Subject: Twelve-channel pipette, 1 to 10 µL

Hello,

Our laboratories fill 96-well plates by hand and want a manual twelve-channel pipette for 1 to 10 µL. It is worked with one hand and fills a whole plate row at once. We expect to sell 5,000 a year. Parts and assembly should cost no more than about 110 euros.

It must take the tips we already stock, at 9 mm pitch. They are 33 mm long with a collar 6 mm across and 4 mm high, and they sit 5 mm deep on a cone 3.1 mm at its end that widens 0.07 mm per mm. Pack one row of tips with each pipette. Tips in a rack can differ in height by 0.8 mm, yet all twelve must seal after one push.

Every channel should deliver within 0.24 µL of the setting at 10 µL, checked by weighing water as in ISO 8655. The setting must be readable to 0.05 µL and must not shift by accident. We recalibrate the pipettes ourselves.

People use these for hours. The thumb should travel no more than 15 mm and need no more than 15 N to measure. Expelling the last drop and throwing off the tips may take up to 35 N each. Some users work from the side of the plate, so the grip must be able to face any direction relative to the row.

With tips on, keep it under 310 mm tall, because we work in low cabinets, and under 250 g. It must not overhang the long side of a microplate, 127.8 mm, as plates stand end to end.

The outside is wiped with 70% ethanol. The whole pipette is autoclaved in one piece at 121 °C for 20 minutes. Our technicians replace worn seals with ordinary hand tools.

Regards

---

**What the row of wells demands**

Twelve channels at 9 mm span 99 mm between the outer axes. Each must move 10 µL to within 0.24 µL, or 2.4%. The thumb has 15 mm for measuring and for expelling the last drop. I design the plunger and ejector for 35 N. Loading tips pushes the other way, up through the head into the handle.

**Twelve pistons, not one**

One piston could feed twelve branches. It would need 120 µL, which is 3.9 mm diameter over a 10 mm stroke. But if one tip blocks, its 10 µL spreads over the other eleven, 0.9 µL each, nearly four times the allowed error. So each channel gets its own piston, and one pushbar moves all twelve.

A piston 1.13 mm across has an area of π × 1.13² / 4 = 1.003 mm², so 1 mm of stroke gives 1 µL. Full volume takes 10 mm, and 2 mm more blows out the last drop. A 1.6 mm piston would halve the stroke but double the volume error from any tilt of the bar. The 1 mm² area also suits a standard M8 × 1 screw: one turn is 1 µL.

The pistons are stainless 316, cold headed from wire and ground. Grinding to ±0.005 mm holds the area within 0.9%, or 0.09 µL. At 60,000 a year, heading wastes far less metal than turning a 2.2 mm head and a thin shank from bar.

**Keeping the bar level**

The pushbar runs on two 2.98 mm shafts. Two close bushes would have to match the shafts' spacing to hundredths of a millimetre. Instead, one brass bush 26 mm long guides the bar, and a slot on the other shaft only stops it turning. With 0.02 mm of play, the farthest piston, 67.5 mm from the bush, can shift 0.02 / 26 × 67.5 = 0.05 mm either way from level, so a lean that reverses within a stroke costs 0.10 µL. Placed at the end of the row, the bush would be some 100 mm from the last piston.

Three stamped clips press the piston heads into the bar, so there is no slack when the stroke reverses. The pistons run in bought FKM O-rings, 1 × 1 mm. A pressed-in retainer holds each ring against a 45 degree seat.

**Tips of unequal height**

On a fixed cone, 0.8 mm of extra depth means 0.8 × 0.07 = 0.056 mm more interference, against the 0.04 mm that seals a tip. The highest tip would be wedged with more than twice the interference by the time the lowest sealed. So each cylinder with its cone can rise 2 mm against a spring of 2.6 N/mm, which starts at 2.6 N and ends at 7.7 N. I estimate that a tip is home at 5 N, after 0.95 mm of yield. That leaves 1.05 mm for differences.

The cylinders are PVDF, moulded along their axis so that no parting line crosses the sealing cone. At 60,000 a year and this cost aim, a multi-cavity mould beats turning them.

**Setting, reading and locking the volume**

The height limit decides the handle's layout. With the 66.5 mm volume screw stacked above the plunger, the pipette would be about 343 mm tall. So the screw is hollow and the plunger rod runs through it. A plug in the screw's head is the plunger's upper stop, and turning the screw changes the stroke. For calibration the push button is pulled off, with up to 55 N by my estimate, and a tubular key turns the plug by its slot. The key, 6 mm across, slips over the 24.5 mm of rod above the plug. It is to be packed with each pipette, but isn't in the model yet.

The thumbwheel's hexagon turns the screw. The push button turns it too, through the hexagonal rod, so a thumb could shift the setting by accident. An O-ring on the screw adds drag, and a ring under the thumbwheel slides up 2 mm to lock it with 50 teeth. The counter's lowest wheel has 50 ticks a turn, 0.02 µL each. Two carry pinions drive the units and tens. Ticks alone don't tell which tenth is meant, so all three wheels are to be pad printed with the figures 0 to 9, 1.8 mm high, which the model still lacks. The wheels need a plasma treatment first, as ink holds poorly on bare PVDF.

**Two stops under one thumb**

The plunger's foot meets a lower stop held up by a spring preloaded to 1.7 N/mm × 5 mm = 8.5 N. The thumb feels that step as the end of measuring. Pushing on moves the stop 2 mm onto the spring retainer.

A spring in the neck returns the pistons. At 0.14 N/mm and 47.7 mm of compression it starts at 6.7 N. I estimate seal friction at 2.3 N for the row, but 6.2 N if every ring had the thickest cord, 1.08 mm, which would leave the return little to spare. So the piston O-rings, spares included, must be sorted, and none with a cord over 1.05 mm used; the parts list doesn't ask for this yet. By the same estimate that keeps the row at 2.3 + 3.9 × 0.05 / 0.08 = 4.7 N or less.

**Throwing off the tips**

Using the plunger's own travel to strip tips would add at least 2 mm to stay clear of the yielding cones and 0.6 mm to free a tip. With up to 12.75 mm for the plunger, that passes the 15 mm limit. A second button therefore drives a pusher onto a flat collar round the neck. The collar works at any angle of the head. A glass-filled PP spine carries the force down to the ejector bar.

A tip lets go after 0.04 / 0.07 = 0.6 mm. The bar's sleeves step by 0.3 mm from the middle pair outward, so about two pairs resist at once, not six.

**Turning the grip**

A coupling nut clamps the neck's flange to the end of the chassis. A quarter turn eases it by 0.25 mm, and the head swivels. Tip-loading force goes straight from flange to chassis.

**Materials and processes**

- **Handle and head shells:** injection-moulded PP, at 0.9 g/cm³. Aluminium would triple their mass. Everything enters the handle from its ends, so it stays one piece.
- **Chassis, neck, pushbar, pushrod, coupling nut and spring retainer:** moulded PEI, which stays stiff at 121 °C. Internal threads need unscrewing cores.
- **Volume screw, plug and bush:** turned brass, nickel plated. The volume nut, rods and lower stop are turned stainless 303.
- **Bought:** O-rings, thread-forming screws and the pinion pin.

**Order of assembly**

1. Press the volume nut into the chassis. Add pin, counter wheels and pinions, cover, lock ring, thumbwheel, screw and plug.
2. From below, fit the plunger, lower stop, two springs and the retainer.
3. Put the window into the handle from inside, slide this cartridge in behind it and fix it with two screws. Add the ejector parts and buttons.
4. Fit seals, retainers and springs to the cylinders. Fit bush, pistons and clips to the pushbar.
5. Hook the front shell to the spine, lay in neck and channels, and close the rear shell with six screws.
6. Add the neck spring and pushrod, snap on the ejector bar, couple head to handle and mount the tips.

**Check against the brief**

- **Tips and pitch:** met; cone 3.1 mm, taper 0.07 mm per mm, pitch 9 mm. The parts include one row of tips.
- **One hand, one row:** met; one thumb works both buttons, 16 mm apart, and one pushbar moves all twelve pistons.
- **Tips 0.8 mm uneven:** to be tested; 1.05 mm is available if 5 N seats a tip. Loading all twelve then takes at least 60 N, which is a hard push.
- **Within 0.24 µL:** to be tested by weighing; grinding and a reversed lean can take 0.09 + 0.10 = 0.19 µL, which leaves 0.05 µL for all else.
- **Readable to 0.05 µL:** open until the figures are added; the ticks stand for 1 / 50 = 0.02 µL and lie 0.93 mm apart, but nothing numbers them.
- **Setting stays put:** met when locked; play in the thumbwheel's hexagon and the lock's teeth leaves less than 0.02 µL either way. Unlocked, the drag is weaker at 1 µL, because the cover's bore is drafted and wider there.
- **Own recalibration:** not shown yet; the plug is there, but its tubular key must still be drawn and tried.
- **Thumb travel 15 mm:** met, 12.75 mm with the screw at its upper end.
- **15 N to measure:** to be tested. Springs and seals add up to 8.0 + 1.0 + 2.3 = 11.3 N, but without sorting, the thickest seals would bring it to about 15.2 N. The springs may also come out a tenth stronger, which leaves 15 − 1.1 × (8.0 + 1.0) = 5.1 N for the row's friction. The sorted rings take up to 4.7 N, so the estimate is at most 9.9 + 4.7 = 14.6 N.
- **35 N to blow out and eject:** to be tested; estimates are 24 N, or 26 N with the thickest seals that the sorting lets through, and 18 N.
- **Grip at any angle:** met; neck and ejector collar are round, and no stop limits the swivel.
- **Under 310 mm:** met, 277 mm at 10 µL and under 278 mm at the end of the screw.
- **Under 250 g:** to be tested by weighing; the estimate is 200 g.
- **Within 127.8 mm:** met, 121 mm.
- **Ethanol and autoclave:** to be tested over repeated cycles, above all the press fits, the window and the printed figures.
- **Seals by hand tools:** to be tested. The head unscrews, the ejector bar's prongs are squeezed free from below, and six screws open the shells. The seal retainers are a press fit, with a rim of less than 0.2 mm, but once the cone spring is lifted off, pliers can pull each by its stem, 4 mm across and 5 mm long. Whether the stems stand this after autoclaving must still be tried.
- **110 euros:** not costed; parts and assembly must be priced at 5,000 a year before release. Moulded cylinders, headed pistons, a single bush and standard O-rings serve it.

One trade-off and one fault remain. The ejector runs 4.5 mm before it touches the first tip, more than the 2 mm that the yielding cones need. The piston clips are highly stressed at their roots and may take a set: lifted 0.25 mm at 2.9 mm from a rigid root, a finger sees 3 × 193,000 × 0.2 × 0.25 / (2 × 2.9²) = 1,720 MPa, while full-hard 301 yields at about 965 MPa. The clips need thinner strip or longer fingers.

design.py (build123d, millimetres) builds the pieces and their assembly, and ends with product, the parts list, where each made piece names the folder of its shop programs. Its other words: bodies: what moves as one, the first standing still; joins: how the copies of a body hold; joints: a tree, each at 0 in the pose drawn; stops: copies that meet at the end of a range; couples: gears, screws, belts and cables; followers: pushed along until they touch; springs: their two ends; order: each copy with the way it comes from, and how far; show: about six seconds of the product at work; stands: false if it is held, hung or bolted down; pushed: stays until it is moved on; yearly: how many are made in a year; spec: the ratings, loads, sizes and flows of such a product. Part 1 of 2:

FILE: design.py
"""Twelve-channel manual pipette, 1 to 10 microlitres."""

from functools import cache
from math import acos, atan2, copysign, cos, degrees, pi, radians, sin, tan

from build123d import *


DRAFT = 0.6
PLAY = 0.2  # running fits of mouldings
KNURL = 0.1  # how tight a knurled shank sits in plastic; the crests that stand out beyond that are left off
CRUSH = 0.08  # how tight the shells' ribs close on a shaft
SCREW_D, SCREW_HEAD, SCREW_PILOT, SCREW_CLEAR, SCREW_WELL = 1.6, 3.0, 1.3, 1.9, 3.3
SHORT_SCREW, LONG_SCREW = 6, 10

# Channels: "pitch 9" for 96-well plates, "tip cone 10" in "tip 10", which hangs in "tip hole 10"
CHANNELS, PITCH = 12, 9
CHANNEL_X = [(i - (CHANNELS - 1) / 2) * PITCH for i in range(CHANNELS)]
TIP_LENGTH, TIP_COLLAR, TIP_COLLAR_H, TIP_NECK, TIP_PRESS, TIP_DROP = 33, 6, 4, 3.9, 0.04, 20
CONE_END, CONE_TAPER, CONE_LENGTH, CONE_SEAT = 3.1, 0.07, 8, 5
CYLINDER_LENGTH, THROAT_AT, COLLAR_AT, COLLAR_T, CONE_YIELD = 29, 9, 16, 1.6, 2
GLAND_D, GLAND_AT, GLAND_H, SEAL_BORE, SEAL_CORD = 1.8, 26, 1.15, 1, 1
KEEPER_D, KEEPER_PRESS, KEEPER_FLANGE, KEEPER_T, KEEPER_STEM, COLLAR_D, RAMP = 3.5, 0.08, 5.6, 1, 5, 7.2, 0.6

# Metering: a piston of 1 mm2 and a lead of 1 mm give 1 microlitre a turn
PISTON_D, PISTON_LENGTH, PISTON_HEAD, PISTON_HEAD_T = 1.13, 42, 2.2, 0.8
STROKE, BLOW_OUT, TURNS, LEAD = 10, 2, 9, 1
OVERRUN = 0.75  # of the screw past each end of the range
SPINDLE_D, SPINDLE_FLATS, FLAT_LENGTH, THREAD_LENGTH = 8, 7, 29, 21
SPINDLE_LENGTH, DRIVE_AF, DRIVE_H, SPINDLE_BORE, HEX_FROM, HEX_TO = 66.5, 10, 8.5, 4.8, 38, 46
PLUG_D, PLUG_PITCH, PLUG_DRILL, PLUG_H, PLUG_ROOM = 6, 0.75, 5.3, 11, 14.5
PLUG_THREAD, PLUG_GROOVE, PLUG_GROOVE_W, PLUG_GLAND, PLUG_GLAND_H, PLUG_SLOT, PLUG_SLOT_H = 8, 4.5, 1.3, 6.2, 5.2, 1.6, 1
DRAG_BORE, DRAG_CORD, DRAG_GROOVE_W, DRAG_AT = 5.6, 1.5, 2, 42.5
NUT_NOSE, NUT_D, NUT_TAPER, NUT_LENGTH, NUT_THREAD, NUT_BORE = 11.3, 11.5, 10, 22.5, 8.5, 8.5
ROD_D = 2.5
ROD_AF, ROD_LENGTH, ROD_NECK, ROD_SPIGOT, ROD_GRIP, ROD_BEARING = 3, 97, 35.5, 6, 8, 2.6
ROD_FLATS = 1.8
STOP_D, STOP_T, STOP_SKIRT, STOP_BORE, STOP_H = 12, 1.5, 8.8, 6.4, 10
FOOT_LENGTH, FOOT_T, RETAINER_D, RETAINER_H = 33, 2, 14, 5
BUTTON_D, BUTTON_H, BUTTON_CONE, CAP_D = 21, 7.7, 4, 17.8
BUTTON_HUB, BUTTON_BOSS, BUTTON_LAND, BUTTON_PRESS, CAP_SEAT, CAP_BEAD = 3, 5, 2.5, 0.1, 5.7, 0.35

# Counter
MODULE, WHEEL_TEETH, PINION_TEETH, BACKLASH = 0.6, 20, 8, 0.08
PINION_X = MODULE * (WHEEL_TEETH + PINION_TEETH) / 2
DRUM_D, DISC_D, HUB_D, PINION_D, PINION_HUB = 14.8, 12.8, 10.5, 5.9, 3.6
WHEEL_PITCH, DRUM_TOP, DISC_T, GEAR_T, END_PLAY, TICKS = 6.9, 4.6, 1.1, 1.3, 0.1, 50
PIN_D, PIN_LENGTH, PIN_DEPTH = 1.5, 24, 1.9
POSTS = [(8, -6), (8, 6)]
COVER_T, COVER_H, KEY_H, SLEEVE_D, SLEEVE_H, LOCK_SEAL_AT = 1.5, 14.7, 3.5, 12.7, 9, 7.6
LOCK_TRAVEL, LOCK_ROOT, LOCK_TIP, LOCK_GROOVE, LOCK_RIDGE = 2, 12, 13.6, 11, 12.6
THUMBWHEEL_D, THUMBWHEEL_H, FLUTES, LOCK_H = 16.2, 22.6, 36, 9.2

# Handle. Grip rows: height, left, right, half depth. Crown rows: x, underside, top, half depth. Depths
GRIP = [(0, -11.6, 21.5, 11.5), (7, -11.6, 21.6, 11.5), (14, -11, 21.9, 11.5), (22, -11, 22.3, 11.5), (32, -11.2, 23, 11.6),
        (44, -11.4, 23.8, 11.7), (56, -11.6, 24.3, 11.7), (66, -11.7, 24.1, 11.6), (74, -11.9, 23.7, 11.3), (80, -13, 23.2, 11),
        (84.5, -16, 22.6, 10.2), (88, -21, 22, 9.4), (91, -26.5, 21.5, 8.6)]
CROWN = [(-35.8, 81.4, 84.4, 1.5), (-34.8, 81.2, 87.4, 3.8), (-32, 83.8, 90.4, 6.4), (-28, 85.8, 92.8, 7.8), (-23, 86.5, 94.8, 8.6),
         (-16, 87.2, 96.6, 9.2), (-8, 89.6, 98, 10.6), (0, 90.2, 98.4, 11.5), (6, 90, 98, 11.1), (12, 89.4, 96.6, 9.8)]
EJECT_CAP = [(10, 8.8, 8.6), (15, 8.5, 7.9), (19, 7.6, 6.5), (23, 5.6, 4.2), (25, 2.4, 1.4)]  # x, half depth, height
WAIST, WAIST_AT, WINDOW_W, WINDOW_AT, WINDOW_H = 6.8, 60.5, 14.8, 61, 29.5
RIBS, RIB_AT, RIB_PITCH, RIB_X, RIB_DEPTH = 7, 5.6, 7.4, 6.4, 0.5
NOTCH_X, SHOULDER_AT, STEM_X0, STEM_X1, STEM_W, STEM_H = 10.6, 78.5, 13.3, 21.6, 10, 14
BAY_R, BAY_X, BAY_H, MOUTH_R, MOUTH_H, ROOF_AT, FLOOR_T, CARTRIDGE_R = 9.25, 12.4, 59.7, 10.1, 5, 93.5, 2, 8.25
BOSSES = [(14.4, -5.8), (14.4, 5.8)]
PANE_W, PANE_H, PANE_X, PANE_AT, PANE_GROOVE = 6, 24.5, -10.8, 34.5, 10
BASE_T, COUPLING_D, COUPLING_PITCH, COUPLING_THREAD, PILOT_D, PILOT_H = 3, 18, 1, 6.4, 14.3, 4.2

# Head
COUPLING_OD, COUPLING_H, COUPLING_FLUTES, LIP_T, FLANGE_T = 21, 9.5, 6, 1.6, 2.5
NECK_D, NECK_FLANGE, NECK_SPIGOT, NECK_FLOOR, FORK_AT, FORK_T, FORK_GAP = 14.5, 16.7, 14, 2, 6.5, 2, 11.6
HEAD_W, HEAD_H, HEAD_DEPTH, HEAD_SAG, HEAD_ROUND, WALL, WEB = 121, 79.4, 21, 3.8, 9, 1.6, 1.3
BAR_W, BAR_H, BAR_WALL, SLEEVE_OD, SLEEVE_BORE, SLEEVE_DROP, SLEEVE_STEP = 113.6, 13.5, 1.4, 6.2, 4.2, 1.5, 0.3
SHELL_SCREWS = [(16, 76.2, 4), (57.5, 73, 4.5)]  # x, height, seat
REAR_SCREW = (27, 25.2, 3.5)
SHELF_T, PARTITION_T, DOWEL_D, DOWEL_H, DOWEL_X = 2, 1.2, 2, 4.5, 5 * PITCH
SHAFT_D, SHAFT_LENGTH, SHAFT_X, BUSH_D, BUSH_BORE, BUSH_H = 2.98, 50, 18, 4.6, 3, 26  # a close sliding fit once the bush has its nickel
PUSHBAR_T, PUSHBAR_H, PUSHROD_D, PUSHROD_PITCH, PUSHROD_THREAD, PUSHROD_HEAD_T, SOCKET_H = 2.4, 11, 4.5, 0.75, 9, 2, 2.5
CLIP_X, CLIP_T, CLIP_Y, CLIP_W, FINGER_W, CLIP_PRESS = (-4 * PITCH, 0, 4 * PITCH), 0.2, -6, 4, 2, 0.25
SPINE_W, SPINE_FRONT, RING_D, RING_H, RING_RIM, RING_BORE = 21.4, 17.5, 30, 6.6, 3.7, 17.8
RAIL_W, RAIL_H = 1.9, 1.4
TENON_W, TENON_T, PRONG_X, PRONG_H, PRONG_T, PRONG_BARB, LEDGE_T = 10.4, 4.8, 7.5, 8, 1.2, 0.5, 2
HOOK_X, HOOK_T, HOOK_LIP, HOOK_H = 2.4, 1.5, 1.6, 6
HOOK_ENTRY = HOOK_H + 2 * PLAY
EJECT_TRAVEL, PUSHER_X0, PUSHER_X1 = 10, 11, 18.6
STRIP_TRAVEL = EJECT_TRAVEL + 0.8  # the button lands first, and takes the thumb's force
EJECT_X, EJECT_GRIP, EJECT_BOSS, PUSHER_W, PUSHER_H = 16, 8, 5, 6, 31.5

# Heights above the tips' ends
BAR_Z, SPINE_Z, RING_Z, COUPLING_Z, HANDLE_Z = 40.5, 52.5, 139, 146.5, 159
LEDGE_Z, HOOK_Z, PUSHBAR_Z, POCKET_Z, NECK_Z, COUNTER_Z = 70, 85, 94, 102, 101.5, 196
CONE_Z = TIP_LENGTH - CONE_SEAT
SHELL_Z = CONE_Z + COLLAR_AT - WALL
STEP_Z = BAR_Z + BAR_H
SEAL_Z = CONE_Z + GLAND_AT + GLAND_H - (SEAL_BORE + SEAL_CORD - PISTON_D) / 2
KEEPER_Z = CONE_Z + CYLINDER_LENGTH
SHELF_Z = KEEPER_Z + KEEPER_T + KEEPER_STEM + CONE_YIELD
SHAFT_Z = SHELF_Z - WEB
PISTON_Z = PUSHBAR_Z + CLIP_PRESS - PISTON_HEAD_T
FLANGE_Z = COUPLING_Z + LIP_T
CHASSIS_Z = FLANGE_Z + FLANGE_T
BASE_Z = HANDLE_Z + MOUTH_H - BASE_T
RETAINER_Z = CHASSIS_Z + PILOT_H
SEAT_Z = RETAINER_Z + RETAINER_H
NUT_Z = SEAT_Z + BLOW_OUT + STOP_H
FOOT_Z = NUT_Z + STROKE + FOOT_T - FOOT_LENGTH
ROD_Z = FOOT_Z + FOOT_LENGTH - ROD_SPIGOT
PLUG_Z = ROD_Z + ROD_LENGTH - ROD_NECK
BUTTON_Z = ROD_Z + ROD_LENGTH - ROD_GRIP
SPINDLE_Z = HANDLE_Z + ROOF_AT - OVERRUN - SPINDLE_LENGTH
LOCK_Z = HANDLE_Z + BAY_H - 2 * PLAY
COVER_Z = LOCK_Z - COVER_T
THUMBWHEEL_Z = LOCK_Z + LOCK_H + LOCK_TRAVEL
EJECT_Z = HANDLE_Z + SHOULDER_AT + EJECT_TRAVEL
PUSHER_Z = RING_Z + RING_RIM
EJECT_ROD_Z = PUSHER_Z + PUSHER_H - EJECT_GRIP
EJECT_ROD_LENGTH = EJECT_Z - EJECT_BOSS + EJECT_GRIP - EJECT_ROD_Z
SPINE_BACK = HEAD_DEPTH / 2 + PLAY
TENON_Y = -SPINE_BACK - PLAY - TENON_T / 2
SPINE_Y = -(HEAD_DEPTH / 2 + SPINE_FRONT - BAR_WALL) / 2

SPRINGS = {  # wire, outside, active coils, free length, lower seat, upper seat
    "Return spring": (0.35, 5.6, 18, 32, SEAT_Z, NUT_Z + STROKE),
    "Blow-out spring": (0.9, 11.3, 3, 15.5, SEAT_Z, NUT_Z - STOP_T),
    "Neck spring": (0.7, 8.4, 33, 95, NECK_Z, FOOT_Z - PUSHROD_HEAD_T),
    "Cone spring": (0.6, 5.4, 4, 8, KEEPER_Z + KEEPER_T, SHELF_Z),  # shuts the seal's gland, and seats a tip at half its travel
    "Button spring": (0.4, 4.2, 20, 28, HANDLE_Z + BAY_H + FLOOR_T, EJECT_Z - EJECT_BOSS),
    "Spine spring": (0.45, 4.4, 26, 38, LEDGE_Z, POCKET_Z),
}


def turned(*points):
    """A round solid from its half section, as (diameter, height)."""
    with BuildPart() as solid:
        with BuildSketch(Plane.XZ):
            Polygon(*[(d / 2, z) for d, z in points], align=None)
        revolve(axis=Axis.Z)
    return solid.part


def peg(d, z0, z1, taper=0):
    """A round of diameter d at z0, which narrows toward z1 by its taper."""
    return turned((0, z0), (d, z0), (d - 2 * abs(z1 - z0) * tan(radians(taper)), z1), (0, z1))


def prism(outline, z0, z1, taper=DRAFT):
    """The outline at z0, which narrows toward z1 by its taper."""
    with BuildPart() as solid:
        extrude(outline.face().moved(Pos(0, 0, z0)), z1 - z0, dir=(0, 0, 1))
        if taper:
            draft(solid.faces().sort_by(Axis.Z)[1:-1], Plane((0, 0, z0), z_dir=(0, 0, z1 - z0)), taper)
    return solid.part


def plate(x0, x1, y0, y1, left=0, right=0):
    """A rectangle with a radius at its left corners and another at its right ones."""
    with BuildSketch() as sketch:
        Polygon((x0, y0), (x1, y0), (x1, y1), (x0, y1), align=None)
        for end, radius in ((0, left), (-1, right)):
            if radius:
                fillet(sketch.vertices().group_by(Axis.X)[end], radius)
    return sketch.sketch


def block(x0, x1, y0, y1, z0, z1):
    return Solid.make_box(x1 - x0, y1 - y0, z1 - z0, Plane((x0, y0, z0)))


def facets(across, sides=6):
    with BuildSketch() as sketch:
        RegularPolygon(across / 2, sides, major_radius=False)
    return sketch.sketch


def flatted(d, across):
    """A round with two flats."""
    with BuildSketch() as sketch:
        Circle(d / 2)
        Rectangle(d + 1, across, mode=Mode.INTERSECT)
    return sketch.sketch


def oval(plane, u0, u1, v0, v1, fullness):
    """A full oval section: fullness 2 is an ellipse."""
    rays = [Vector(1, 0).rotate(Axis.Z, (k + 0.5) * 22.5) for k in range(16)]
    unit = [ray / (abs(ray.X) ** fullness + abs(ray.Y) ** fullness) ** (1 / fullness) for ray in rays]
    points = [plane.from_local_coords(((u0 + u1 + (u1 - u0) * p.X) / 2, (v0 + v1 + (v1 - v0) * p.Y) / 2)) for p in unit]
    return Wire(Edge.make_spline(points, periodic=True, parameters=list(range(17))))


def teeth(count, tip_d, hub_d, angles):
    """A hub with involute teeth of a wheel of that count, at the given angles."""
    pitch_r, pressure = MODULE * count / 2, radians(20)
    base_r = pitch_r * cos(pressure)
    involute = lambda r: tan(acos(base_r / r)) - acos(base_r / r)
    half = lambda r: (pi * MODULE / 2 - BACKLASH) / 2 / pitch_r + involute(pitch_r) - involute(max(r, base_r))
    upper = [(r * cos(half(r)), r * sin(half(r))) for r in (hub_d / 2 - 0.2, base_r, (base_r + tip_d / 2) / 2, tip_d / 2)]
    lower = [(x, -y) for x, y in upper]
    with BuildSketch() as tooth:
        with BuildLine():
            Polyline(upper[1], upper[0], lower[0], lower[1])
            ThreePointArc(*lower[1:])
            Line(lower[3], upper[3])
            ThreePointArc(*upper[1:])
        make_face()
    with BuildSketch() as wheel:
        Circle(hub_d / 2)
        with Locations(*[Rot(0, 0, a) for a in angles]):
            add(tooth.sketch)
    return wheel.sketch


def serration(root_d, tip_d):
    """The lock's teeth, one for each tick."""
    with BuildSketch() as sketch:
        Polygon(*[Vector(d / 2, 0).rotate(Axis.Z, (k + part) * 360 / TICKS) for k in range(TICKS)
                  for d, part in ((root_d, -0.4), (tip_d, -0.1), (tip_d, 0.1), (root_d, 0.4))], align=None)
    return sketch.sketch


def lead_in():
    """The V that opens a gap between the lock's teeth; two of them leave a tooth with a roof-shaped end."""
    with BuildPart() as wedge:
        with BuildSketch(Plane.YZ.offset(LOCK_TIP / 2 + PLAY)):
            Polygon((-0.45, 0), (0.45, 0), (0, 0.75), align=None)
        extrude(amount=-1.1)
    return wedge.part


def bay(radius, right):
    """Section of the handle's main bay: round under the hook, square toward the ejector."""
    with BuildSketch() as sketch:
        Circle(radius)
        add(plate(0, right, -radius, radius, right=3))
    return sketch.sketch


def pusher_bay(inset=0):
    return plate(2, 19.8 - inset, inset - 8.4, 8.4 - inset, right=6 - inset)


def mouth(inset=0):
    """Section of the handle's lower end, which the chassis' base fills."""
    return bay(MOUTH_R - inset, BAY_X + 0.4 - inset) + pusher_bay(inset - 0.2)


def pane(outside, inset=0):
    """The opening through which the counter is read."""
    return Plane.ZY * prism(plate(PANE_AT + inset, PANE_AT + PANE_H - inset, inset - PANE_W / 2, PANE_W / 2 - inset, 0.5, 0.5), 7, -outside, 0)


def pane_groove(inset=0):
    """Section of the groove along the bay that takes the window's flanges."""
    return plate(-BAY_R - 0.05, -5, inset - PANE_GROOVE / 2, PANE_GROOVE / 2 - inset, 1.2)


def grip_body(inset=0):
    return Solid.make_loft([oval(Plane.XY.offset(z), x0 + inset, x1 - inset, inset - y, y - inset, 2.6) for z, x0, x1, y in GRIP])


@cache
def handle_form():
    """The handle's outside."""
    with BuildPart() as grooves:
        for i in range(RIBS):
            z = RIB_AT + i * RIB_PITCH
            add(block(RIB_X, 30, -15, 15, z - 0.4, z + 0.4))
        add(block(RIB_X - 0.6, RIB_X, -15, 15, RIB_AT - 0.4, RIB_AT + RIBS * RIB_PITCH))
        add(grip_body(RIB_DEPTH), mode=Mode.SUBTRACT)
    with BuildPart() as form:
        add(grip_body())
        fillet(form.faces().sort_by(Axis.Z)[0].edges(), 0.8)
        add(grooves.part, mode=Mode.SUBTRACT)
        with BuildSketch(Plane.YZ):  # the waist, where the thumbwheel stands out
            with BuildLine():
                Polyline((WAIST, WAIST_AT + 6), (WAIST, 100), (13, 100), (13, WAIST_AT - 1))
                TangentArc((WAIST, WAIST_AT + 6), (13, WAIST_AT - 1), tangent=(0, -1))
            make_face()
            mirror(about=Plane.YZ)
        extrude(amount=40, both=True, mode=Mode.SUBTRACT)
        add(Solid.make_loft([oval(Plane.YZ.offset(x), -y, y, z0, z1, 3) for x, z0, z1, y in CROWN]))
        window = Rot(0, 0, 90) * plate(WINDOW_AT, WINDOW_AT + WINDOW_H, -WINDOW_W / 2, WINDOW_W / 2, 2.5, 5)
        for side in (-13, 13):
            add(Plane.XZ * prism(window, side, 0), mode=Mode.SUBTRACT)
    return form.part


@cache
def handle_rooms():
    """The handle's hollows, by the side that each opens to."""
    with BuildPart() as lower:
        add(prism(pusher_bay(), 0, BAY_H))
        for x, y in BOSSES:
            boss = Pos(x, y) * Rot(0, 0, copysign(70, y)) * plate(-2.2, 6, -2.2, 2.2, left=2.1)
            add(prism(boss, BAY_H, 0), mode=Mode.SUBTRACT)
            add(prism(plate(x - 1.2, x + 1.2, y - 4.3, y + 4.3), BAY_H, PUSHER_Z + PUSHER_H - HANDLE_Z), mode=Mode.SUBTRACT)  # the pusher's stop
            add(Pos(x, y) * peg(SCREW_PILOT, 0, MOUTH_H - BASE_T + LONG_SCREW + 1))
        add(prism(mouth(), -1, MOUTH_H))
        add(prism(bay(BAY_R, BAY_X) + pane_groove(), 0, BAY_H))
        add(prism(facets(THUMBWHEEL_D + 0.7, 16), BAY_H, ROOF_AT))
    with BuildPart() as upper:
        with BuildSketch(Plane.XZ):  # the ejector button's notch, over a rounded shoulder
            with BuildLine():
                Polyline((26, SHOULDER_AT - 4), (26, 102), (NOTCH_X - 0.3, 102), (NOTCH_X, SHOULDER_AT), (STEM_X1 - 1, SHOULDER_AT))
                TangentArc((STEM_X1 - 1, SHOULDER_AT), (26, SHOULDER_AT - 4), tangent=(1, 0))
            make_face()
        extrude(amount=13, both=True)
        add(prism(plate(STEM_X0 - PLAY, STEM_X1 + PLAY, -STEM_W / 2 - PLAY, STEM_W / 2 + PLAY, 1, 4), SHOULDER_AT + 1, 37))
        add(block(0, EJECT_X + 2.3, -6, 6, 0, BAY_H + FLOOR_T), mode=Mode.SUBTRACT)  # the spring's floor; behind it the pocket cores the grip's back
        add(Pos(EJECT_X, 0) * peg(ROD_D + PLAY, BAY_H, BAY_H + FLOOR_T))
        add(prism(plate(NOTCH_X + 0.1, 15, -4.1, 4.1), SHOULDER_AT + 1, BAY_H + FLOOR_T))
        add(turned((0, ROOF_AT), (7.6, ROOF_AT), (7.7, 95.6), (14, 96.2), (BUTTON_D + 1, 99.6), (BUTTON_D + 2, 102), (0, 102)))  # dish for the push button
    with BuildPart() as hook:  # cored from behind the ejector button
        with BuildSketch(Plane.XZ):
            Polygon((14, 84.6), (14, ROOF_AT + 0.15), (-17, ROOF_AT - 0.17), (-27, 90.4), (-27, 89.2), (-19, 89), (-12, 84.9), align=None)
        extrude(amount=6, both=True)
        add(Plane.YZ * prism(plate(-5, 5, 80, 100), 14, -26), mode=Mode.INTERSECT)
    return {"+X": hook.part, "-Z": lower.part, "+Z": upper.part, "-X": pane(PANE_X - 2)}


def make_handle():
    with BuildPart() as handle:
        add(handle_form())
        for room in handle_rooms().values():
            add(room, mode=Mode.SUBTRACT)
    return handle.part


def make_window():
    """Goes in from inside; its flanges then lie between the handle's wall and the cartridge."""
    fit = 0.05
    with BuildPart() as window:
        add(prism(pane_groove(0.1), 0, PANE_AT + PANE_H - fit))
        split(bisect_by=Plane.XY.offset(PANE_AT + fit))
        add(pane(PANE_X, fit))
        add(peg(2 * (CARTRIDGE_R + fit), 0, BAY_H), mode=Mode.SUBTRACT)
        with Locations((PANE_X, 0, COUNTER_Z - HANDLE_Z)):  # index mark over the ticks
            Box(0.3, 0.3, 2, mode=Mode.SUBTRACT)
    return window.part


def make_chassis():
    """Carries nut, springs and counter; its M18 x 1 thread takes the coupling nut."""
    base, floor, top = (z - CHASSIS_Z for z in (BASE_Z, COUNTER_Z, COVER_Z - COVER_T))
    seat, nut = SEAT_Z - CHASSIS_Z, NUT_Z + NUT_LENGTH - CHASSIS_Z
    with BuildPart() as chassis:
        add(peg(COUPLING_D, 0, COUPLING_THREAD))
        add(peg(18.9, base, COUPLING_THREAD, DRAFT))
        add(prism(mouth(PLAY), base, base + BASE_T))
        add(peg(16.4, base, floor, DRAFT))
        for x, y in [*POSTS, (PINION_X, 0)]:
            add(Rot(0, 0, degrees(atan2(y, x))) * prism(plate(6, Vector(x, y).length, -1.3, 1.3), base, floor))
        with Locations(*[Rot(0, 0, a) for a in (90, 135, 225, 270)]):  # ribs that bear in the handle when the head is rocked
            add(prism(plate(7, BAY_R - 0.15, -1, 1), base, floor))
        add(prism(plate(-CARTRIDGE_R, -7.4, -1, 1), floor, base, -DRAFT))  # rib behind the window
        add([prism(plate(x, BAY_X + 0.1, y - 1, y + 1), base, floor) for x, y in POSTS])
        with Locations((PINION_X, 0)):
            add(peg(4.4, base, floor, DRAFT))
            add(peg(PIN_D + 0.1, floor - PIN_DEPTH, floor), mode=Mode.SUBTRACT)
        with Locations(*POSTS):
            add(peg(4.4, base, top, DRAFT))
            add(peg(SCREW_PILOT + 0.08, top, top - SHORT_SCREW + 0.5, DRAFT), mode=Mode.SUBTRACT)
        add(turned((0, 0), (PILOT_D, 0), (PILOT_D - 0.1, PILOT_H), (RETAINER_D, PILOT_H), (RETAINER_D, seat), (12.8, seat),
                   (12.3, nut - NUT_TAPER - 1), (NUT_D - KNURL, nut - NUT_TAPER), (NUT_NOSE - KNURL, nut),
                   (NUT_BORE, nut), (NUT_BORE - 0.1, floor), (0, floor)), mode=Mode.SUBTRACT)
        add(block(PUSHER_X0 - PLAY, 22, -PUSHER_W / 2 - PLAY, PUSHER_W / 2 + PLAY, base, base + BASE_T), mode=Mode.SUBTRACT)
        with Locations(*BOSSES):
            add(peg(SCREW_CLEAR, base, base + BASE_T), mode=Mode.SUBTRACT)
    return chassis.part


def make_cover():
    land, low, high = LOCK_RIDGE - PLAY, LOCK_SEAL_AT - 0.65, LOCK_SEAL_AT + 0.65
    with BuildPart() as cover:
        with BuildSketch():
            Circle(CARTRIDGE_R)
            add(plate(0, BAY_X - 0.7, 0.7 - BAY_R, BAY_R - 0.7, right=3))
            add(plate(PUSHER_X0 - PLAY, BAY_X, -PUSHER_W / 2 - PLAY, PUSHER_W / 2 + PLAY), mode=Mode.SUBTRACT)
        extrude(amount=COVER_T)
        add(turned((0, COVER_T), (SLEEVE_D, COVER_T), (land, low), (LOCK_GROOVE, low), (LOCK_GROOVE, high), (land, high), (land, SLEEVE_H),
                   (10.1, SLEEVE_H), (9.96, COVER_H), (0, COVER_H)))
        add(block(-7.8, 7.8, -1.5, 1.5, COVER_T, COVER_T + KEY_H))  # keys for the lock ring
        add(peg(SPINDLE_D + 0.5, 0, COVER_H, DRAFT), mode=Mode.SUBTRACT)
        with Locations(*POSTS):
            add(peg(4.8, 0, -COVER_T, DRAFT))
            add(peg(SCREW_WELL, 0, COVER_T), mode=Mode.SUBTRACT)
            add(peg(SCREW_CLEAR, -COVER_T, 0), mode=Mode.SUBTRACT)
        with Locations((PINION_X, 0)):
            add(peg(PIN_D + 0.1, 0, COVER_H), mode=Mode.SUBTRACT)
    return cover.part


def make_lock_ring():
    """A ridge in its bore passes the cover's O-ring half way, and so holds it locked or free."""
    d, bore, top = THUMBWHEEL_D - 0.6, SLEEVE_D + PLAY, LOCK_H + LOCK_TRAVEL - 2 * PLAY
    ridge = LOCK_SEAL_AT - COVER_T - LOCK_TRAVEL / 2
    with BuildPart() as ring:
        add(prism(serration(LOCK_ROOT - 0.1, LOCK_TIP), LOCK_H, top, 0))
        with Locations((0, 0, top)), PolarLocations(0, TICKS, 180 / TICKS):
            add(lead_in(), rotation=(180, 0, 0), mode=Mode.SUBTRACT)
        add(peg(LOCK_ROOT, LOCK_H, top))
        with BuildSketch(Plane.XZ):  # two beads for the fingertips
            with BuildLine():
                Polyline((d / 2, LOCK_H), (0, LOCK_H), (0, 0), (d / 2, 0), (d / 2, LOCK_H - 6))
                for z in (LOCK_H - 6, LOCK_H - 3):
                    ThreePointArc((d / 2, z), (d / 2 + 0.4, z + 1.5), (d / 2, z + 3))
            make_face()
        revolve(axis=Axis.Z)
        add(turned((0, 0), (bore + 0.1, 0), (bore, ridge - 1.5), (LOCK_RIDGE, ridge), (bore, ridge + 1.5), (bore, LOCK_H - 1.4),
                   (10.3, LOCK_H - 1.4), (10.3, 12), (0, 12)), mode=Mode.SUBTRACT)
        add(block(-9, 9, -1.6, 1.6, 0, KEY_H), mode=Mode.SUBTRACT)
    return ring.part


def make_thumbwheel():
    floor = SPINDLE_Z + SPINDLE_LENGTH - DRIVE_H - TURNS * LEAD - OVERRUN - THUMBWHEEL_Z
    with BuildPart() as wheel:
        add(peg(THUMBWHEEL_D, 0, THUMBWHEEL_H, DRAFT))
        with PolarLocations(THUMBWHEEL_D / 2 + 0.15, FLUTES):  # flutes that run out toward the lock
            add(Rot(0, -DRAFT, 0) * peg(1.2, THUMBWHEEL_H + 1, 5, 1.1), mode=Mode.SUBTRACT)
        add(prism(facets(DRIVE_AF + 0.55), THUMBWHEEL_H, floor), mode=Mode.SUBTRACT)
        add(prism(serration(LOCK_ROOT + 0.3, LOCK_TIP + 0.3), 0, LOCK_TRAVEL, 0), mode=Mode.SUBTRACT)
        with PolarLocations(0, TICKS):
            add(lead_in(), mode=Mode.SUBTRACT)
        with Locations((0, 0, floor)):
            CounterSinkHole((SPINDLE_D + PLAY) / 2, SPINDLE_D / 2 + 0.5, counter_sink_angle=60)
    return wheel.part


def counter_wheel(drum_at):
    """Drum, locking disc with one notch, and the two teeth that carry."""
    step = 360 / WHEEL_TEETH
    with BuildPart() as wheel:
        add(peg(DRUM_D, drum_at, DRUM_TOP, DRAFT))
        with BuildSketch(Plane.XY.offset(DRUM_TOP)):
            Circle(DISC_D / 2)
            Polygon((0, 0), *[Vector(DISC_D, 0).rotate(Axis.Z, k * step) for k in (0.5, 1.5)], align=None, mode=Mode.SUBTRACT)
        extrude(amount=DISC_T)
        add(prism(teeth(WHEEL_TEETH, DISC_D, HUB_D, (0.5 * step, 1.5 * step)), DRUM_TOP, WHEEL_PITCH - END_PLAY, 0))
    return wheel.part


def make_tenths_wheel():
    with BuildPart() as wheel:
        add(counter_wheel(0))
        with PolarLocations(DRUM_D / 2, TICKS):
            Box(0.4, 0.3, 2.4, mode=Mode.SUBTRACT)
        extrude(flatted(SPINDLE_D + 2 * PLAY, SPINDLE_FLATS + 0.3), WHEEL_PITCH, taper=DRAFT, mode=Mode.SUBTRACT)
    return wheel.part


def make_digit_wheel():
    with BuildPart() as wheel:
        add(counter_wheel(GEAR_T))
        with Locations((0, 0, DRUM_TOP)), PolarLocations(DRUM_D / 2, WHEEL_TEETH // 2):  # a tick at each digit
            Box(0.5, 0.4, 2.4, mode=Mode.SUBTRACT)
        add(prism(teeth(WHEEL_TEETH, DISC_D, HUB_D, [(k + 0.5) * 360 / WHEEL_TEETH for k in range(WHEEL_TEETH)]), 0, GEAR_T, 0))
        add(peg(SPINDLE_D + 0.3, 0, WHEEL_PITCH, DRAFT), mode=Mode.SUBTRACT)
    return wheel.part


def make_pinion():
    """Every second tooth is long, and lies against the locking disc."""
    angles = [k * 360 / PINION_TEETH for k in range(PINION_TEETH)]
    height = WHEEL_PITCH - DRUM_TOP + GEAR_T - 2 * PLAY
    with BuildPart() as pinion:
        add(prism(teeth(PINION_TEETH, PINION_D, PINION_HUB, angles[1::2]), 0, DISC_T + END_PLAY, 0))
        add(prism(teeth(PINION_TEETH, PINION_D, PINION_HUB, angles), DISC_T + END_PLAY, height, 0))
        Hole((PIN_D + 0.15) / 2)
    return pinion.part


def make_volume_screw():
    """Hollow M8 x 1 screw; its hexagon head slides in the thumbwheel, and an O-ring in its groove drags in the cover."""
    top, head = SPINDLE_LENGTH, SPINDLE_LENGTH - DRIVE_H
    with BuildPart() as screw:
        add(turned((0, 0), (SPINDLE_D - 1.4, 0), (SPINDLE_D, 0.7), (SPINDLE_D, DRAG_AT), (DRAG_BORE, DRAG_AT),
                   (DRAG_BORE, DRAG_AT + DRAG_GROOVE_W), (SPINDLE_D, DRAG_AT + DRAG_GROOVE_W), (SPINDLE_D, head), (0, head)))
        add(prism(facets(DRIVE_AF), head, top, 0))
        add(peg(SPINDLE_BORE, 0, HEX_FROM), mode=Mode.SUBTRACT)
        add(peg(PLUG_DRILL, HEX_TO, top), mode=Mode.SUBTRACT)
        add(peg(PLUG_D, top - PLUG_ROOM, top), mode=Mode.SUBTRACT)
        add(peg(PLUG_GLAND, top - PLUG_GLAND_H, top), mode=Mode.SUBTRACT)
        add(prism(facets(ROD_AF + 0.1), HEX_FROM, HEX_TO, 0), mode=Mode.SUBTRACT)
        with PolarLocations(0, 2):  # flats that turn the tenths wheel
            add(block(-4, 4, SPINDLE_FLATS / 2, SPINDLE_D, 0, FLAT_LENGTH), mode=Mode.SUBTRACT)
    return screw.part


def make_volume_nut():
    with BuildPart() as nut:
        add(turned((0, 0), (NUT_D, 0), (NUT_D, NUT_LENGTH - NUT_TAPER), (NUT_NOSE, NUT_LENGTH), (0, NUT_LENGTH)))  # tapered like its seat
        chamfer(nut.edges().filter_by(GeomType.CIRCLE).sort_by(Axis.Z)[-1], 0.4)
        add(peg(NUT_BORE, 0, NUT_LENGTH - NUT_THREAD), mode=Mode.SUBTRACT)
        Hole(SPINDLE_D / 2)
    return nut.part


def make_plug():
    """The plunger's upper stop: a tubular key sets it at calibration, and an O-ring's friction keeps it set."""
    with BuildPart() as plug:
        add(peg(PLUG_D, 0, PLUG_THREAD))
        chamfer(plug.edges().filter_by(GeomType.CIRCLE).sort_by(Axis.Z)[0], 0.5)
        add([peg(PLUG_GROOVE, PLUG_THREAD, PLUG_H), peg(PLUG_D, PLUG_THREAD + PLUG_GROOVE_W, PLUG_H)])
        Hole(ROD_BEARING / 2)
        with Locations((0, 0, PLUG_H)):
            Box(PLUG_D + 1, PLUG_SLOT, 2 * PLUG_SLOT_H, mode=Mode.SUBTRACT)
    return plug.part


def make_plunger_rod():
    with BuildPart() as rod:
        add(peg(ROD_D, 0, ROD_LENGTH))
        chamfer(rod.edges().filter_by(GeomType.CIRCLE), 0.3)
        add(prism(facets(ROD_AF), ROD_SPIGOT, ROD_LENGTH - ROD_NECK, 0))
        with PolarLocations(0, 2):  # flats by which the button turns it
            add(block(-ROD_D, ROD_D, ROD_FLATS / 2, ROD_D, ROD_LENGTH - ROD_GRIP, ROD_LENGTH), mode=Mode.SUBTRACT)
    return rod.part


def make_foot():
    flange = FOOT_LENGTH - FOOT_T
    with BuildPart() as foot:
        add(turned((0, 0), (1.6, 0), (3, 0.6), (3.6, flange - 7), (4.4, flange - 5), (4.5, flange), (8, flange), (8, FOOT_LENGTH), (0, FOOT_LENGTH)))
        add(peg(ROD_D - KNURL, FOOT_LENGTH - ROD_SPIGOT, FOOT_LENGTH), mode=Mode.SUBTRACT)
    return foot.part


def make_lower_stop():
    with BuildPart() as stop:
        add(turned((0, 0), (STOP_SKIRT - 0.6, 0), (STOP_SKIRT, 0.3), (STOP_SKIRT, STOP_H - STOP_T), (STOP_D, STOP_H - STOP_T), (STOP_D, STOP_H), (0, STOP_H)))
        Hole(STOP_BORE / 2)
    return stop.part


def make_spring_retainer():
    with BuildPart() as retainer:
        add(peg(RETAINER_D, 0, RETAINER_H))
        add(prism(facets(8.2), 0, RETAINER_H - 2), mode=Mode.SUBTRACT)
        Hole(1.9)
    return retainer.part


def make_push_button():
    """Its long socket turns the rod by the flats; only a short land is tight, so that it pulls off for the calibration key."""
    rim, lip = BUTTON_D / 2, CAP_D / 2
    with BuildPart() as button:
        with BuildSketch(Plane.XZ) as section:
            Polygon((0, 0), (2.8, 0), (3.4, 0.9), (rim, BUTTON_CONE), (rim - 0.1, BUTTON_H), (lip, BUTTON_H), (lip, CAP_SEAT + 1 + CAP_BEAD),
                    (lip + CAP_BEAD, CAP_SEAT + 1), (lip + CAP_BEAD, CAP_SEAT), (lip - 1.2, CAP_SEAT), (3.4, BUTTON_HUB), (0, BUTTON_HUB), align=None)
            fillet(section.vertices().sort_by(Axis.X)[-2:], 0.7)
        revolve(axis=Axis.Z)
        add(peg(BUTTON_BOSS, BUTTON_HUB, ROD_GRIP, DRAFT))
        extrude(flatted(ROD_D + 0.05, ROD_FLATS + 0.05), ROD_GRIP - BUTTON_LAND, mode=Mode.SUBTRACT)
        extrude(flatted(ROD_D - BUTTON_PRESS, ROD_FLATS), ROD_GRIP, mode=Mode.SUBTRACT)
    return button.part


def make_button_cap():
    r, rim, under = CAP_D / 2, BUTTON_H - CAP_SEAT + 1, ROD_GRIP - CAP_SEAT
    with BuildPart() as cap:
        with BuildSketch(Plane.XZ):
            with BuildLine():
                Polyline((2, rim + 1.4), (0, rim + 1.4), (0, under), (3.5, under), (r - 1.6, under - 0.4), (r - 1.2, 0),
                         (r - 0.1, 0), (r + CAP_BEAD, 0.8), (r + CAP_BEAD, 1), (r, 1 + CAP_BEAD), (r, rim))
                TangentArc((2, rim + 1.4), (r, rim), tangent=(1, 0))
            make_face()
        revolve(axis=Axis.Z)
    return cap.part


def make_ejector_button():
    back, x0, x1, y = NOTCH_X + 0.3 - EJECT_X, STEM_X0 - EJECT_X, STEM_X1 - EJECT_X, STEM_W / 2
    roof = EJECT_GRIP - EJECT_BOSS
    with BuildPart() as hollow:  # round the rod's boss
        add(prism(plate(-2.3, x1 - 1.3, 1.3 - y, y - 1.3, 2.5, 2.5), -STEM_H, roof))
        add(prism(plate(-4, 2.4, -2.4, 2.4, right=2.3), roof, -EJECT_BOSS), mode=Mode.SUBTRACT)
        add(peg(ROD_D - KNURL, -EJECT_BOSS, roof))
    with BuildPart() as stem:
        add(prism(plate(x0, x1, -y, y, 0.8, 3.8), 0, -STEM_H))
        add(prism(plate(back + 0.2, 0, -3.9, 3.9), 0, -STEM_H))
    with BuildPart() as button:
        add(Solid.make_loft([oval(Plane.YZ.offset(x - EJECT_X), -w, w, -h - 2, h, 2.8) for x, w, h in EJECT_CAP]))
        add(prism(plate(back, 12, -12, 12), 0, 12), mode=Mode.INTERSECT)
        add(stem.part)
        add(hollow.part, mode=Mode.SUBTRACT)
    return button.part


def make_ejector_rod():
    with BuildPart() as rod:
        add(peg(ROD_D, 0, EJECT_ROD_LENGTH))
        chamfer(rod.edges().filter_by(GeomType.CIRCLE), 0.3)
    return rod.part


def make_pusher():
    x0, x1, toe = PUSHER_X0 - EJECT_X, PUSHER_X1 - EJECT_X, RING_D / 2 - EJECT_X
    with BuildSketch() as side:
        Polygon((x0, 0), (toe, 0), (x1, HANDLE_Z - PUSHER_Z), (x1, PUSHER_H), (x0, PUSHER_H), align=None)
    with BuildPart() as pusher:
        for y in (-PUSHER_W / 2, PUSHER_W / 2):
            add(Plane.XZ * prism(side.sketch, 0, y))
        add(Plane.YZ * prism(plate(-1.4, 1.4, 6, PUSHER_H - 1.6, 0.5, 0.5), x0, x0 + 2.6), mode=Mode.SUBTRACT)
        add(Plane.YZ * prism(plate(-1.2, 1.2, 11, PUSHER_H - EJECT_GRIP - 1.6, 0.5, 0.5), x0, -0.2), mode=Mode.SUBTRACT)
        add(block(x0, x0 + 0.6, -1.7, 1.7, 0, PUSHER_H), mode=Mode.SUBTRACT)  # the pinions pass here when the cartridge is drawn out
        add(peg(ROD_D - KNURL, PUSHER_H - EJECT_GRIP, PUSHER_H), mode=Mode.SUBTRACT)
    return pusher.part


def make_coupling_nut():
    """Clamps the neck's flange on the chassis' end; eased, it lets the head swivel."""
    with BuildPart() as nut:
        add(peg(COUPLING_OD, COUPLING_H, 0, DRAFT))
        with PolarLocations(COUPLING_OD / 2, COUPLING_FLUTES, 90):
            add(prism(plate(-0.55, 1, -1.5, 1.5), 0, COUPLING_H), mode=Mode.SUBTRACT)
        add(peg(COUPLING_D, LIP_T, COUPLING_H), mode=Mode.SUBTRACT)  # M18 x 1
        Hole((NECK_D + PLAY) / 2)
    return nut.part


def make_neck():
    flange = FLANGE_Z - NECK_Z
    top = CHASSIS_Z + PILOT_H - 0.4 - NECK_Z
    with BuildPart() as neck:
        add(turned((0, 0), (NECK_D, 0), (NECK_D, flange), (NECK_FLANGE, flange), (NECK_FLANGE, flange + FLANGE_T),
                   (NECK_SPIGOT, flange + FLANGE_T), (NECK_SPIGOT, top), (0, top)))
        add(peg(10.2, top, 0, DRAFT), mode=Mode.SUBTRACT)
        with PolarLocations(0, 2):  # slots for the rear shell's fork
            add(block(FORK_GAP / 2 + 0.05, NECK_D, -NECK_D, NECK_D, FORK_AT, FORK_AT + FORK_T + 2 * PLAY), mode=Mode.SUBTRACT)
    return neck.part


def shell_body(inset=0):
    """Half of the head above its step, or with an inset the room in it."""
    low, high, x0, x1 = STEP_Z - SHELL_Z + inset, HEAD_H - inset, BAR_W / 2 - inset, HEAD_W / 2 - inset
    with BuildPart() as body:
        with BuildSketch():
            with BuildLine():
                Line((-x0, low), (x0, low))
                for side in (-1, 1):
                    ThreePointArc((side * x0, low), (side * (x1 - 0.4), 46), (side * x1, high - HEAD_SAG))
                ThreePointArc((-x1, high - HEAD_SAG), (0, high), (x1, high - HEAD_SAG))
            make_face()
        extrude(amount=HEAD_DEPTH / 2 - inset, taper=1)
        fillet(body.faces().sort_by(Axis.Z)[-1].edges().filter_by(lambda e: abs(e.center().X) > 50), HEAD_ROUND - inset)
    return Plane.XZ * body.part


def shell_foot(inset=0):
    """Half of the head's foot, on which the ejector bar slides."""
    gap = BAR_WALL + PLAY + inset
    with BuildPart() as foot:
        add(prism(plate(gap - BAR_W / 2, BAR_W / 2 - gap, inset, STEP_Z - SHELL_Z + (0 if inset else 1)), 0, HEAD_DEPTH / 2 - gap))
        fillet(foot.edges().group_by(Axis.Z)[-1].filter_by(Axis.Y), HEAD_ROUND - gap)
    return Plane.XZ * foot.part


def screw_wells(front):
    """Wells for the heads of the screws that enter this shell."""
    return [Plane.XZ * Pos(side * x, z) * peg(SCREW_WELL, seat, HEAD_DEPTH / 2 + 1, -DRAFT)
            for x, z, seat in (SHELL_SCREWS if front else [REAR_SCREW]) for side in (-1, 1)]


def spine_slots():
    """Keyholes in the front wall: the spine's hooks enter at the top, and stop at the bottom."""
    hook, x = HOOK_Z - SHELL_Z, HOOK_X + HOOK_T + PLAY
    with BuildPart() as slots:
        with BuildSketch(Plane.XZ.offset(HEAD_DEPTH / 2)):
            add(plate(HOOK_X - 0.1, x, hook - STRIP_TRAVEL, hook + HOOK_ENTRY))
            add(plate(HOOK_X - 0.1, x + HOOK_LIP, hook + HOOK_ENTRY - PLAY, hook + HOOK_ENTRY + HOOK_H + PLAY))
            mirror(about=Plane.YZ)
        extrude(amount=-WALL)
    return slots.part


def make_shell(front):
    deep, shelf, shaft, neck = HEAD_DEPTH / 2 - 1, SHELF_Z - SHELL_Z, SHAFT_Z - SHELL_Z, NECK_Z - SHELL_Z
    fork, step, rail, face = neck + FORK_AT, STEP_Z - SHELL_Z, SPINE_W / 2 + PLAY, -HEAD_DEPTH / 2
    rib = lambda x0, x1, z0, z1, to=0: Plane.XZ * prism(plate(x0, x1, z0, z1), deep, to)
    dowels = [Plane.XZ * Pos(x, shelf + SHELF_T) for x in (-DOWEL_X, DOWEL_X)]
    with BuildPart() as room:
        add([shell_body(WALL), shell_foot(WALL)])
        add(rib(-HEAD_W, HEAD_W, shelf - 0.08, shelf + SHELF_T), mode=Mode.SUBTRACT)
        with BuildSketch(Plane.YZ):  # a ramp leads the cone springs under the shelf
            Polygon((0, shelf + RAMP), (-2 * RAMP, shelf - RAMP), (0, shelf - RAMP), align=None)
        extrude(amount=CHANNELS * PITCH / 2, both=True)
        with GridLocations(PITCH, 0, CHANNELS - 1, 1):  # partitions tie floor, support board and shelf together
            add(rib(-PARTITION_T / 2, PARTITION_T / 2, 1, shelf + 1), mode=Mode.SUBTRACT)
        add([rib(-9, 9, neck - NECK_FLOOR, neck + 0.08), rib(-9, 9, neck + 2, neck + 3.4)], mode=Mode.SUBTRACT)
        add([place * peg(DOWEL_D + (1.8 if front else 0.2), 0, deep, -DRAFT) for place in dowels], mode=Mode.SUBTRACT)
        for side in (-1, 1):
            add(rib(side * 9 - 0.7, side * 9 + 0.7, neck - NECK_FLOOR - 0.2, HEAD_H), mode=Mode.SUBTRACT)
            for z in (shaft + SHAFT_LENGTH - 2 * WEB, shaft + SHAFT_LENGTH):
                add(rib(side * SHAFT_X - 3.2, side * SHAFT_X + 3.2, z, z + WEB), mode=Mode.SUBTRACT)
            for x, z, _ in [*SHELL_SCREWS, REAR_SCREW]:
                cored = (x != REAR_SCREW[0]) == front
                add(Plane.XZ * Pos(side * x, z) * peg(5.2 if cored else 4, 0, deep, -DRAFT), mode=Mode.SUBTRACT)
    with BuildPart() as shell:
        add(shell_body())
        add(shell_foot())
        add([room.part, *screw_wells(front)], mode=Mode.SUBTRACT)
        with Locations(*[(x, 0) for x in CHANNEL_X]):  # seats in floor, support board and shelf
            add(turned((0, -1), (4.2, -1), (4.2, 6), (5.6, 6), (5.6, shelf - 2), (1.8, shelf - 2), (1.8, shelf + 3), (0, shelf + 3)), mode=Mode.SUBTRACT)
        with GridLocations(2 * SHAFT_X, 0, 2, 1):
            add(peg(SHAFT_D - CRUSH, shaft, shaft + SHAFT_LENGTH - 1), mode=Mode.SUBTRACT)
        add([peg(NECK_D, neck, HEAD_H + 1), peg(6.8, neck - NECK_FLOOR - 1, neck)], mode=Mode.SUBTRACT)
        for x, z, seat in [*SHELL_SCREWS, REAR_SCREW]:
            cored = (x != REAR_SCREW[0]) == front
            with Locations(Plane.XZ), Locations((-x, z), (x, z)):
                add(peg(SCREW_CLEAR, 0, seat) if cored else peg(SCREW_PILOT, 0, LONG_SCREW - seat + 0.8), mode=Mode.SUBTRACT)
        if front:
            with BuildSketch(Plane.XY.offset(step + 0.3)):  # a blended rail on each side of the spine
                with BuildLine():
                    Polyline((rail + 0.5, face - RAIL_H), (rail, face - RAIL_H), (rail, face), (rail + RAIL_W, face))
                    RadiusArc((rail + RAIL_W, face), (rail + 0.5, face - RAIL_H), -RAIL_W)
                make_face()
                mirror(about=Plane.YZ)
            extrude(amount=HEAD_H - step - 0.8)
            add(spine_slots(), mode=Mode.SUBTRACT)
            # Ledge under the spine's spring, and holes for the rear shell's dowels
            add(rib(PLAY - HOOK_X, HOOK_X - PLAY, LEDGE_Z - LEDGE_T - SHELL_Z, LEDGE_Z - SHELL_Z, SPINE_FRONT - BAR_WALL - PLAY))
            add([place * peg(DOWEL_D + 0.1, 0, HEAD_DEPTH / 2 - WALL, DRAFT) for place in dowels], mode=Mode.SUBTRACT)
        else:  # dowels, and the fork that holds the neck
            add([place * turned((0, 0), (DOWEL_D, 0), (DOWEL_D - 0.1, 1 - DOWEL_H), (DOWEL_D - 0.8, -DOWEL_H), (0, -DOWEL_H)) for place in dowels])
            add([rib(x0, x1, fork, fork + FORK_T, -4) for x0, x1 in ((FORK_GAP / 2, 8.1), (-8.1, -FORK_GAP / 2))])
            add([rib(x0, x1, fork, fork + FORK_T) for x0, x1 in ((7.5, 9), (-9, -7.5))])
    return shell.part


def make_front_shell():
    return make_shell(True)


def make_rear_shell():
    return make_shell(False)


def make_pushbar():
    end, front, back = CHANNEL_X[-1] + 3, CLIP_Y - 2.2, 4
    with BuildPart() as bar:
        add(prism(plate(-end, end, front, back, 2, 2), 0, -PUSHBAR_T))
        add(prism(plate(2 - end, end - 2, back - 2.2, back - 0.4), 0, -PUSHBAR_H))
        add(prism(plate(3 - end, end - 3, CLIP_Y - 0.8, CLIP_Y + 0.8), 0, -PUSHBAR_H))
        with Locations((-SHAFT_X, 0)):  # one long bush keeps the bar level
            add(peg(BUSH_D + 2.6, 0, -PUSHBAR_H, DRAFT))
            add(turned((0, 0), (BUSH_D, 0), (BUSH_D - KNURL, -PUSHBAR_H / 2), (BUSH_D, -PUSHBAR_H), (0, -PUSHBAR_H)), mode=Mode.SUBTRACT)
        with BuildSketch(Pos(SHAFT_X, 0)):  # the other shaft only keeps it from turning
            SlotOverall(SHAFT_D + 1, SHAFT_D + PLAY)
        extrude(amount=-PUSHBAR_T, mode=Mode.SUBTRACT)
        add(peg(PUSHROD_D + 2.8, 0, -PUSHROD_THREAD - 1, DRAFT))
        CounterSinkHole(PUSHROD_D / 2, PUSHROD_D / 2 + 0.35, counter_sink_angle=90)
        with Locations(*[(x, CLIP_Y) for x in CLIP_X]), GridLocations(2 * PITCH, 0, 2, 1):
            add(peg(4, 0, -SHORT_SCREW - 2, DRAFT))
            add(peg(SCREW_PILOT + 0.08, 0, -SHORT_SCREW - 0.6, DRAFT), mode=Mode.SUBTRACT)
        with Locations(*[(x, 0) for x in CHANNEL_X]):  # the pistons float sideways
            add(peg(PISTON_D + 0.27, 0, -PUSHBAR_T), mode=Mode.SUBTRACT)
            add(peg(PISTON_HEAD + 0.4, 0, PISTON_Z - PUSHBAR_Z), mode=Mode.SUBTRACT)
    return bar.part


def make_pushrod():
    """Its pointed pilot finds the pushbar's thread inside the closed head."""
    floor, pilot = FOOT_Z - PUSHBAR_Z, -PUSHROD_THREAD - 4
    with BuildPart() as rod:
        add(turned((0, pilot), (1.6, pilot), (3.5, pilot + 1.5), (3.5, -PUSHROD_THREAD - 0.5), (PUSHROD_D, -PUSHROD_THREAD), (PUSHROD_D, 0),
                   (6.2, 0), (6.2, floor - PUSHROD_HEAD_T), (9, floor - PUSHROD_HEAD_T), (9, floor + SOCKET_H), (0, floor + SOCKET_H)))
        for side in (-1, 1):
            add(Plane.XZ * prism(plate(-1.3, 1.3, 2, floor - PUSHROD_HEAD_T - 2, 0.5, 0.5), side * 3.2, side * 1, 2), mode=Mode.SUBTRACT)
        add(prism(facets(5.1), floor + SOCKET_H, floor), mode=Mode.SUBTRACT)
    return rod.part


def make_bush():
    with BuildPart() as bush:
        add(peg(BUSH_D, 0, BUSH_H))
        chamfer(bush.edges().filter_by(GeomType.CIRCLE).sort_by(Axis.Z)[0], 0.2)
        Hole(BUSH_BORE / 2)
    return bush.part


def make_shaft():
    with BuildPart() as shaft:
        add(peg(SHAFT_D, 0, SHAFT_LENGTH))
    return shaft.part

def make_piston():
    with BuildPart() as piston:
        add(turned((0, -PISTON_LENGTH), (PISTON_D - 0.3, -PISTON_LENGTH), (PISTON_D, 0.5 - PISTON_LENGTH), (PISTON_D, 0), (0, 0)))
        add(peg(PISTON_HEAD, 0, PISTON_HEAD_T))
    return piston.part


def clip_outline():
    """Corners (x, y, radius) of a strip with four fingers."""
    end, root = 1.5 * PITCH + 2.5, CLIP_Y + CLIP_W / 2
    fingers = [(k * PITCH + side * FINGER_W / 2, y, 0.5) for k in (1.5, 0.5, -0.5, -1.5) for side, y in ((1, root), (1, 1), (-1, 1), (-1, root))]
    return [(-end, root - CLIP_W, 0.5), (end, root - CLIP_W, 0.5), (end, root, 0.5), *fingers, (-end, root, 0.5)]


def make_clip():
    with BuildPart() as clip:
        with BuildSketch() as blank:
            Polygon(*[(x, y) for x, y, _ in clip_outline()], align=None)
            fillet(blank.vertices(), 0.5)
            with Locations((-PITCH, CLIP_Y), (PITCH, CLIP_Y)):
                Circle(SCREW_CLEAR / 2, mode=Mode.SUBTRACT)
        extrude(amount=CLIP_T)
    return clip.part


def make_cylinder():
    """A "tip cone 10" below, a 45 degree seat for the piston's seal above; the collar's ramp leads it onto the shells' floor."""
    seat = GLAND_AT + (KEEPER_D - GLAND_D) / 2
    cone = lambda z: (CONE_END + CONE_TAPER * z, z)
    with BuildPart() as cylinder:
        add(turned((1.45, 0), (CONE_END - 0.3, 0), cone(0.2), cone(CONE_LENGTH), (3.9, COLLAR_AT), (5.6, COLLAR_AT),
                   (COLLAR_D, COLLAR_AT + RAMP), (COLLAR_D, COLLAR_AT + COLLAR_T), (5.5, COLLAR_AT + COLLAR_T), (5.25, CYLINDER_LENGTH),
                   (KEEPER_D, CYLINDER_LENGTH), (KEEPER_D, seat), (GLAND_D, GLAND_AT), (1.4, THROAT_AT + 0.2), (1.25, THROAT_AT)))
    return cylinder.part


def make_seal_retainer():
    """Pressed in up to its flange, on which the cone spring stands. Its nose nips the seal; its stem ends the cone's travel."""
    nose, top = GLAND_AT + GLAND_H - CYLINDER_LENGTH, KEEPER_T + KEEPER_STEM
    with BuildPart() as retainer:
        add(turned((1.35, nose), (KEEPER_D - 0.2, nose), (KEEPER_D + KEEPER_PRESS, nose + 0.4), (KEEPER_D + KEEPER_PRESS, 0),
                   (KEEPER_FLANGE, 0), (KEEPER_FLANGE, KEEPER_T), (4, KEEPER_T), (3.85, top), (1.55, top)))
    return retainer.part
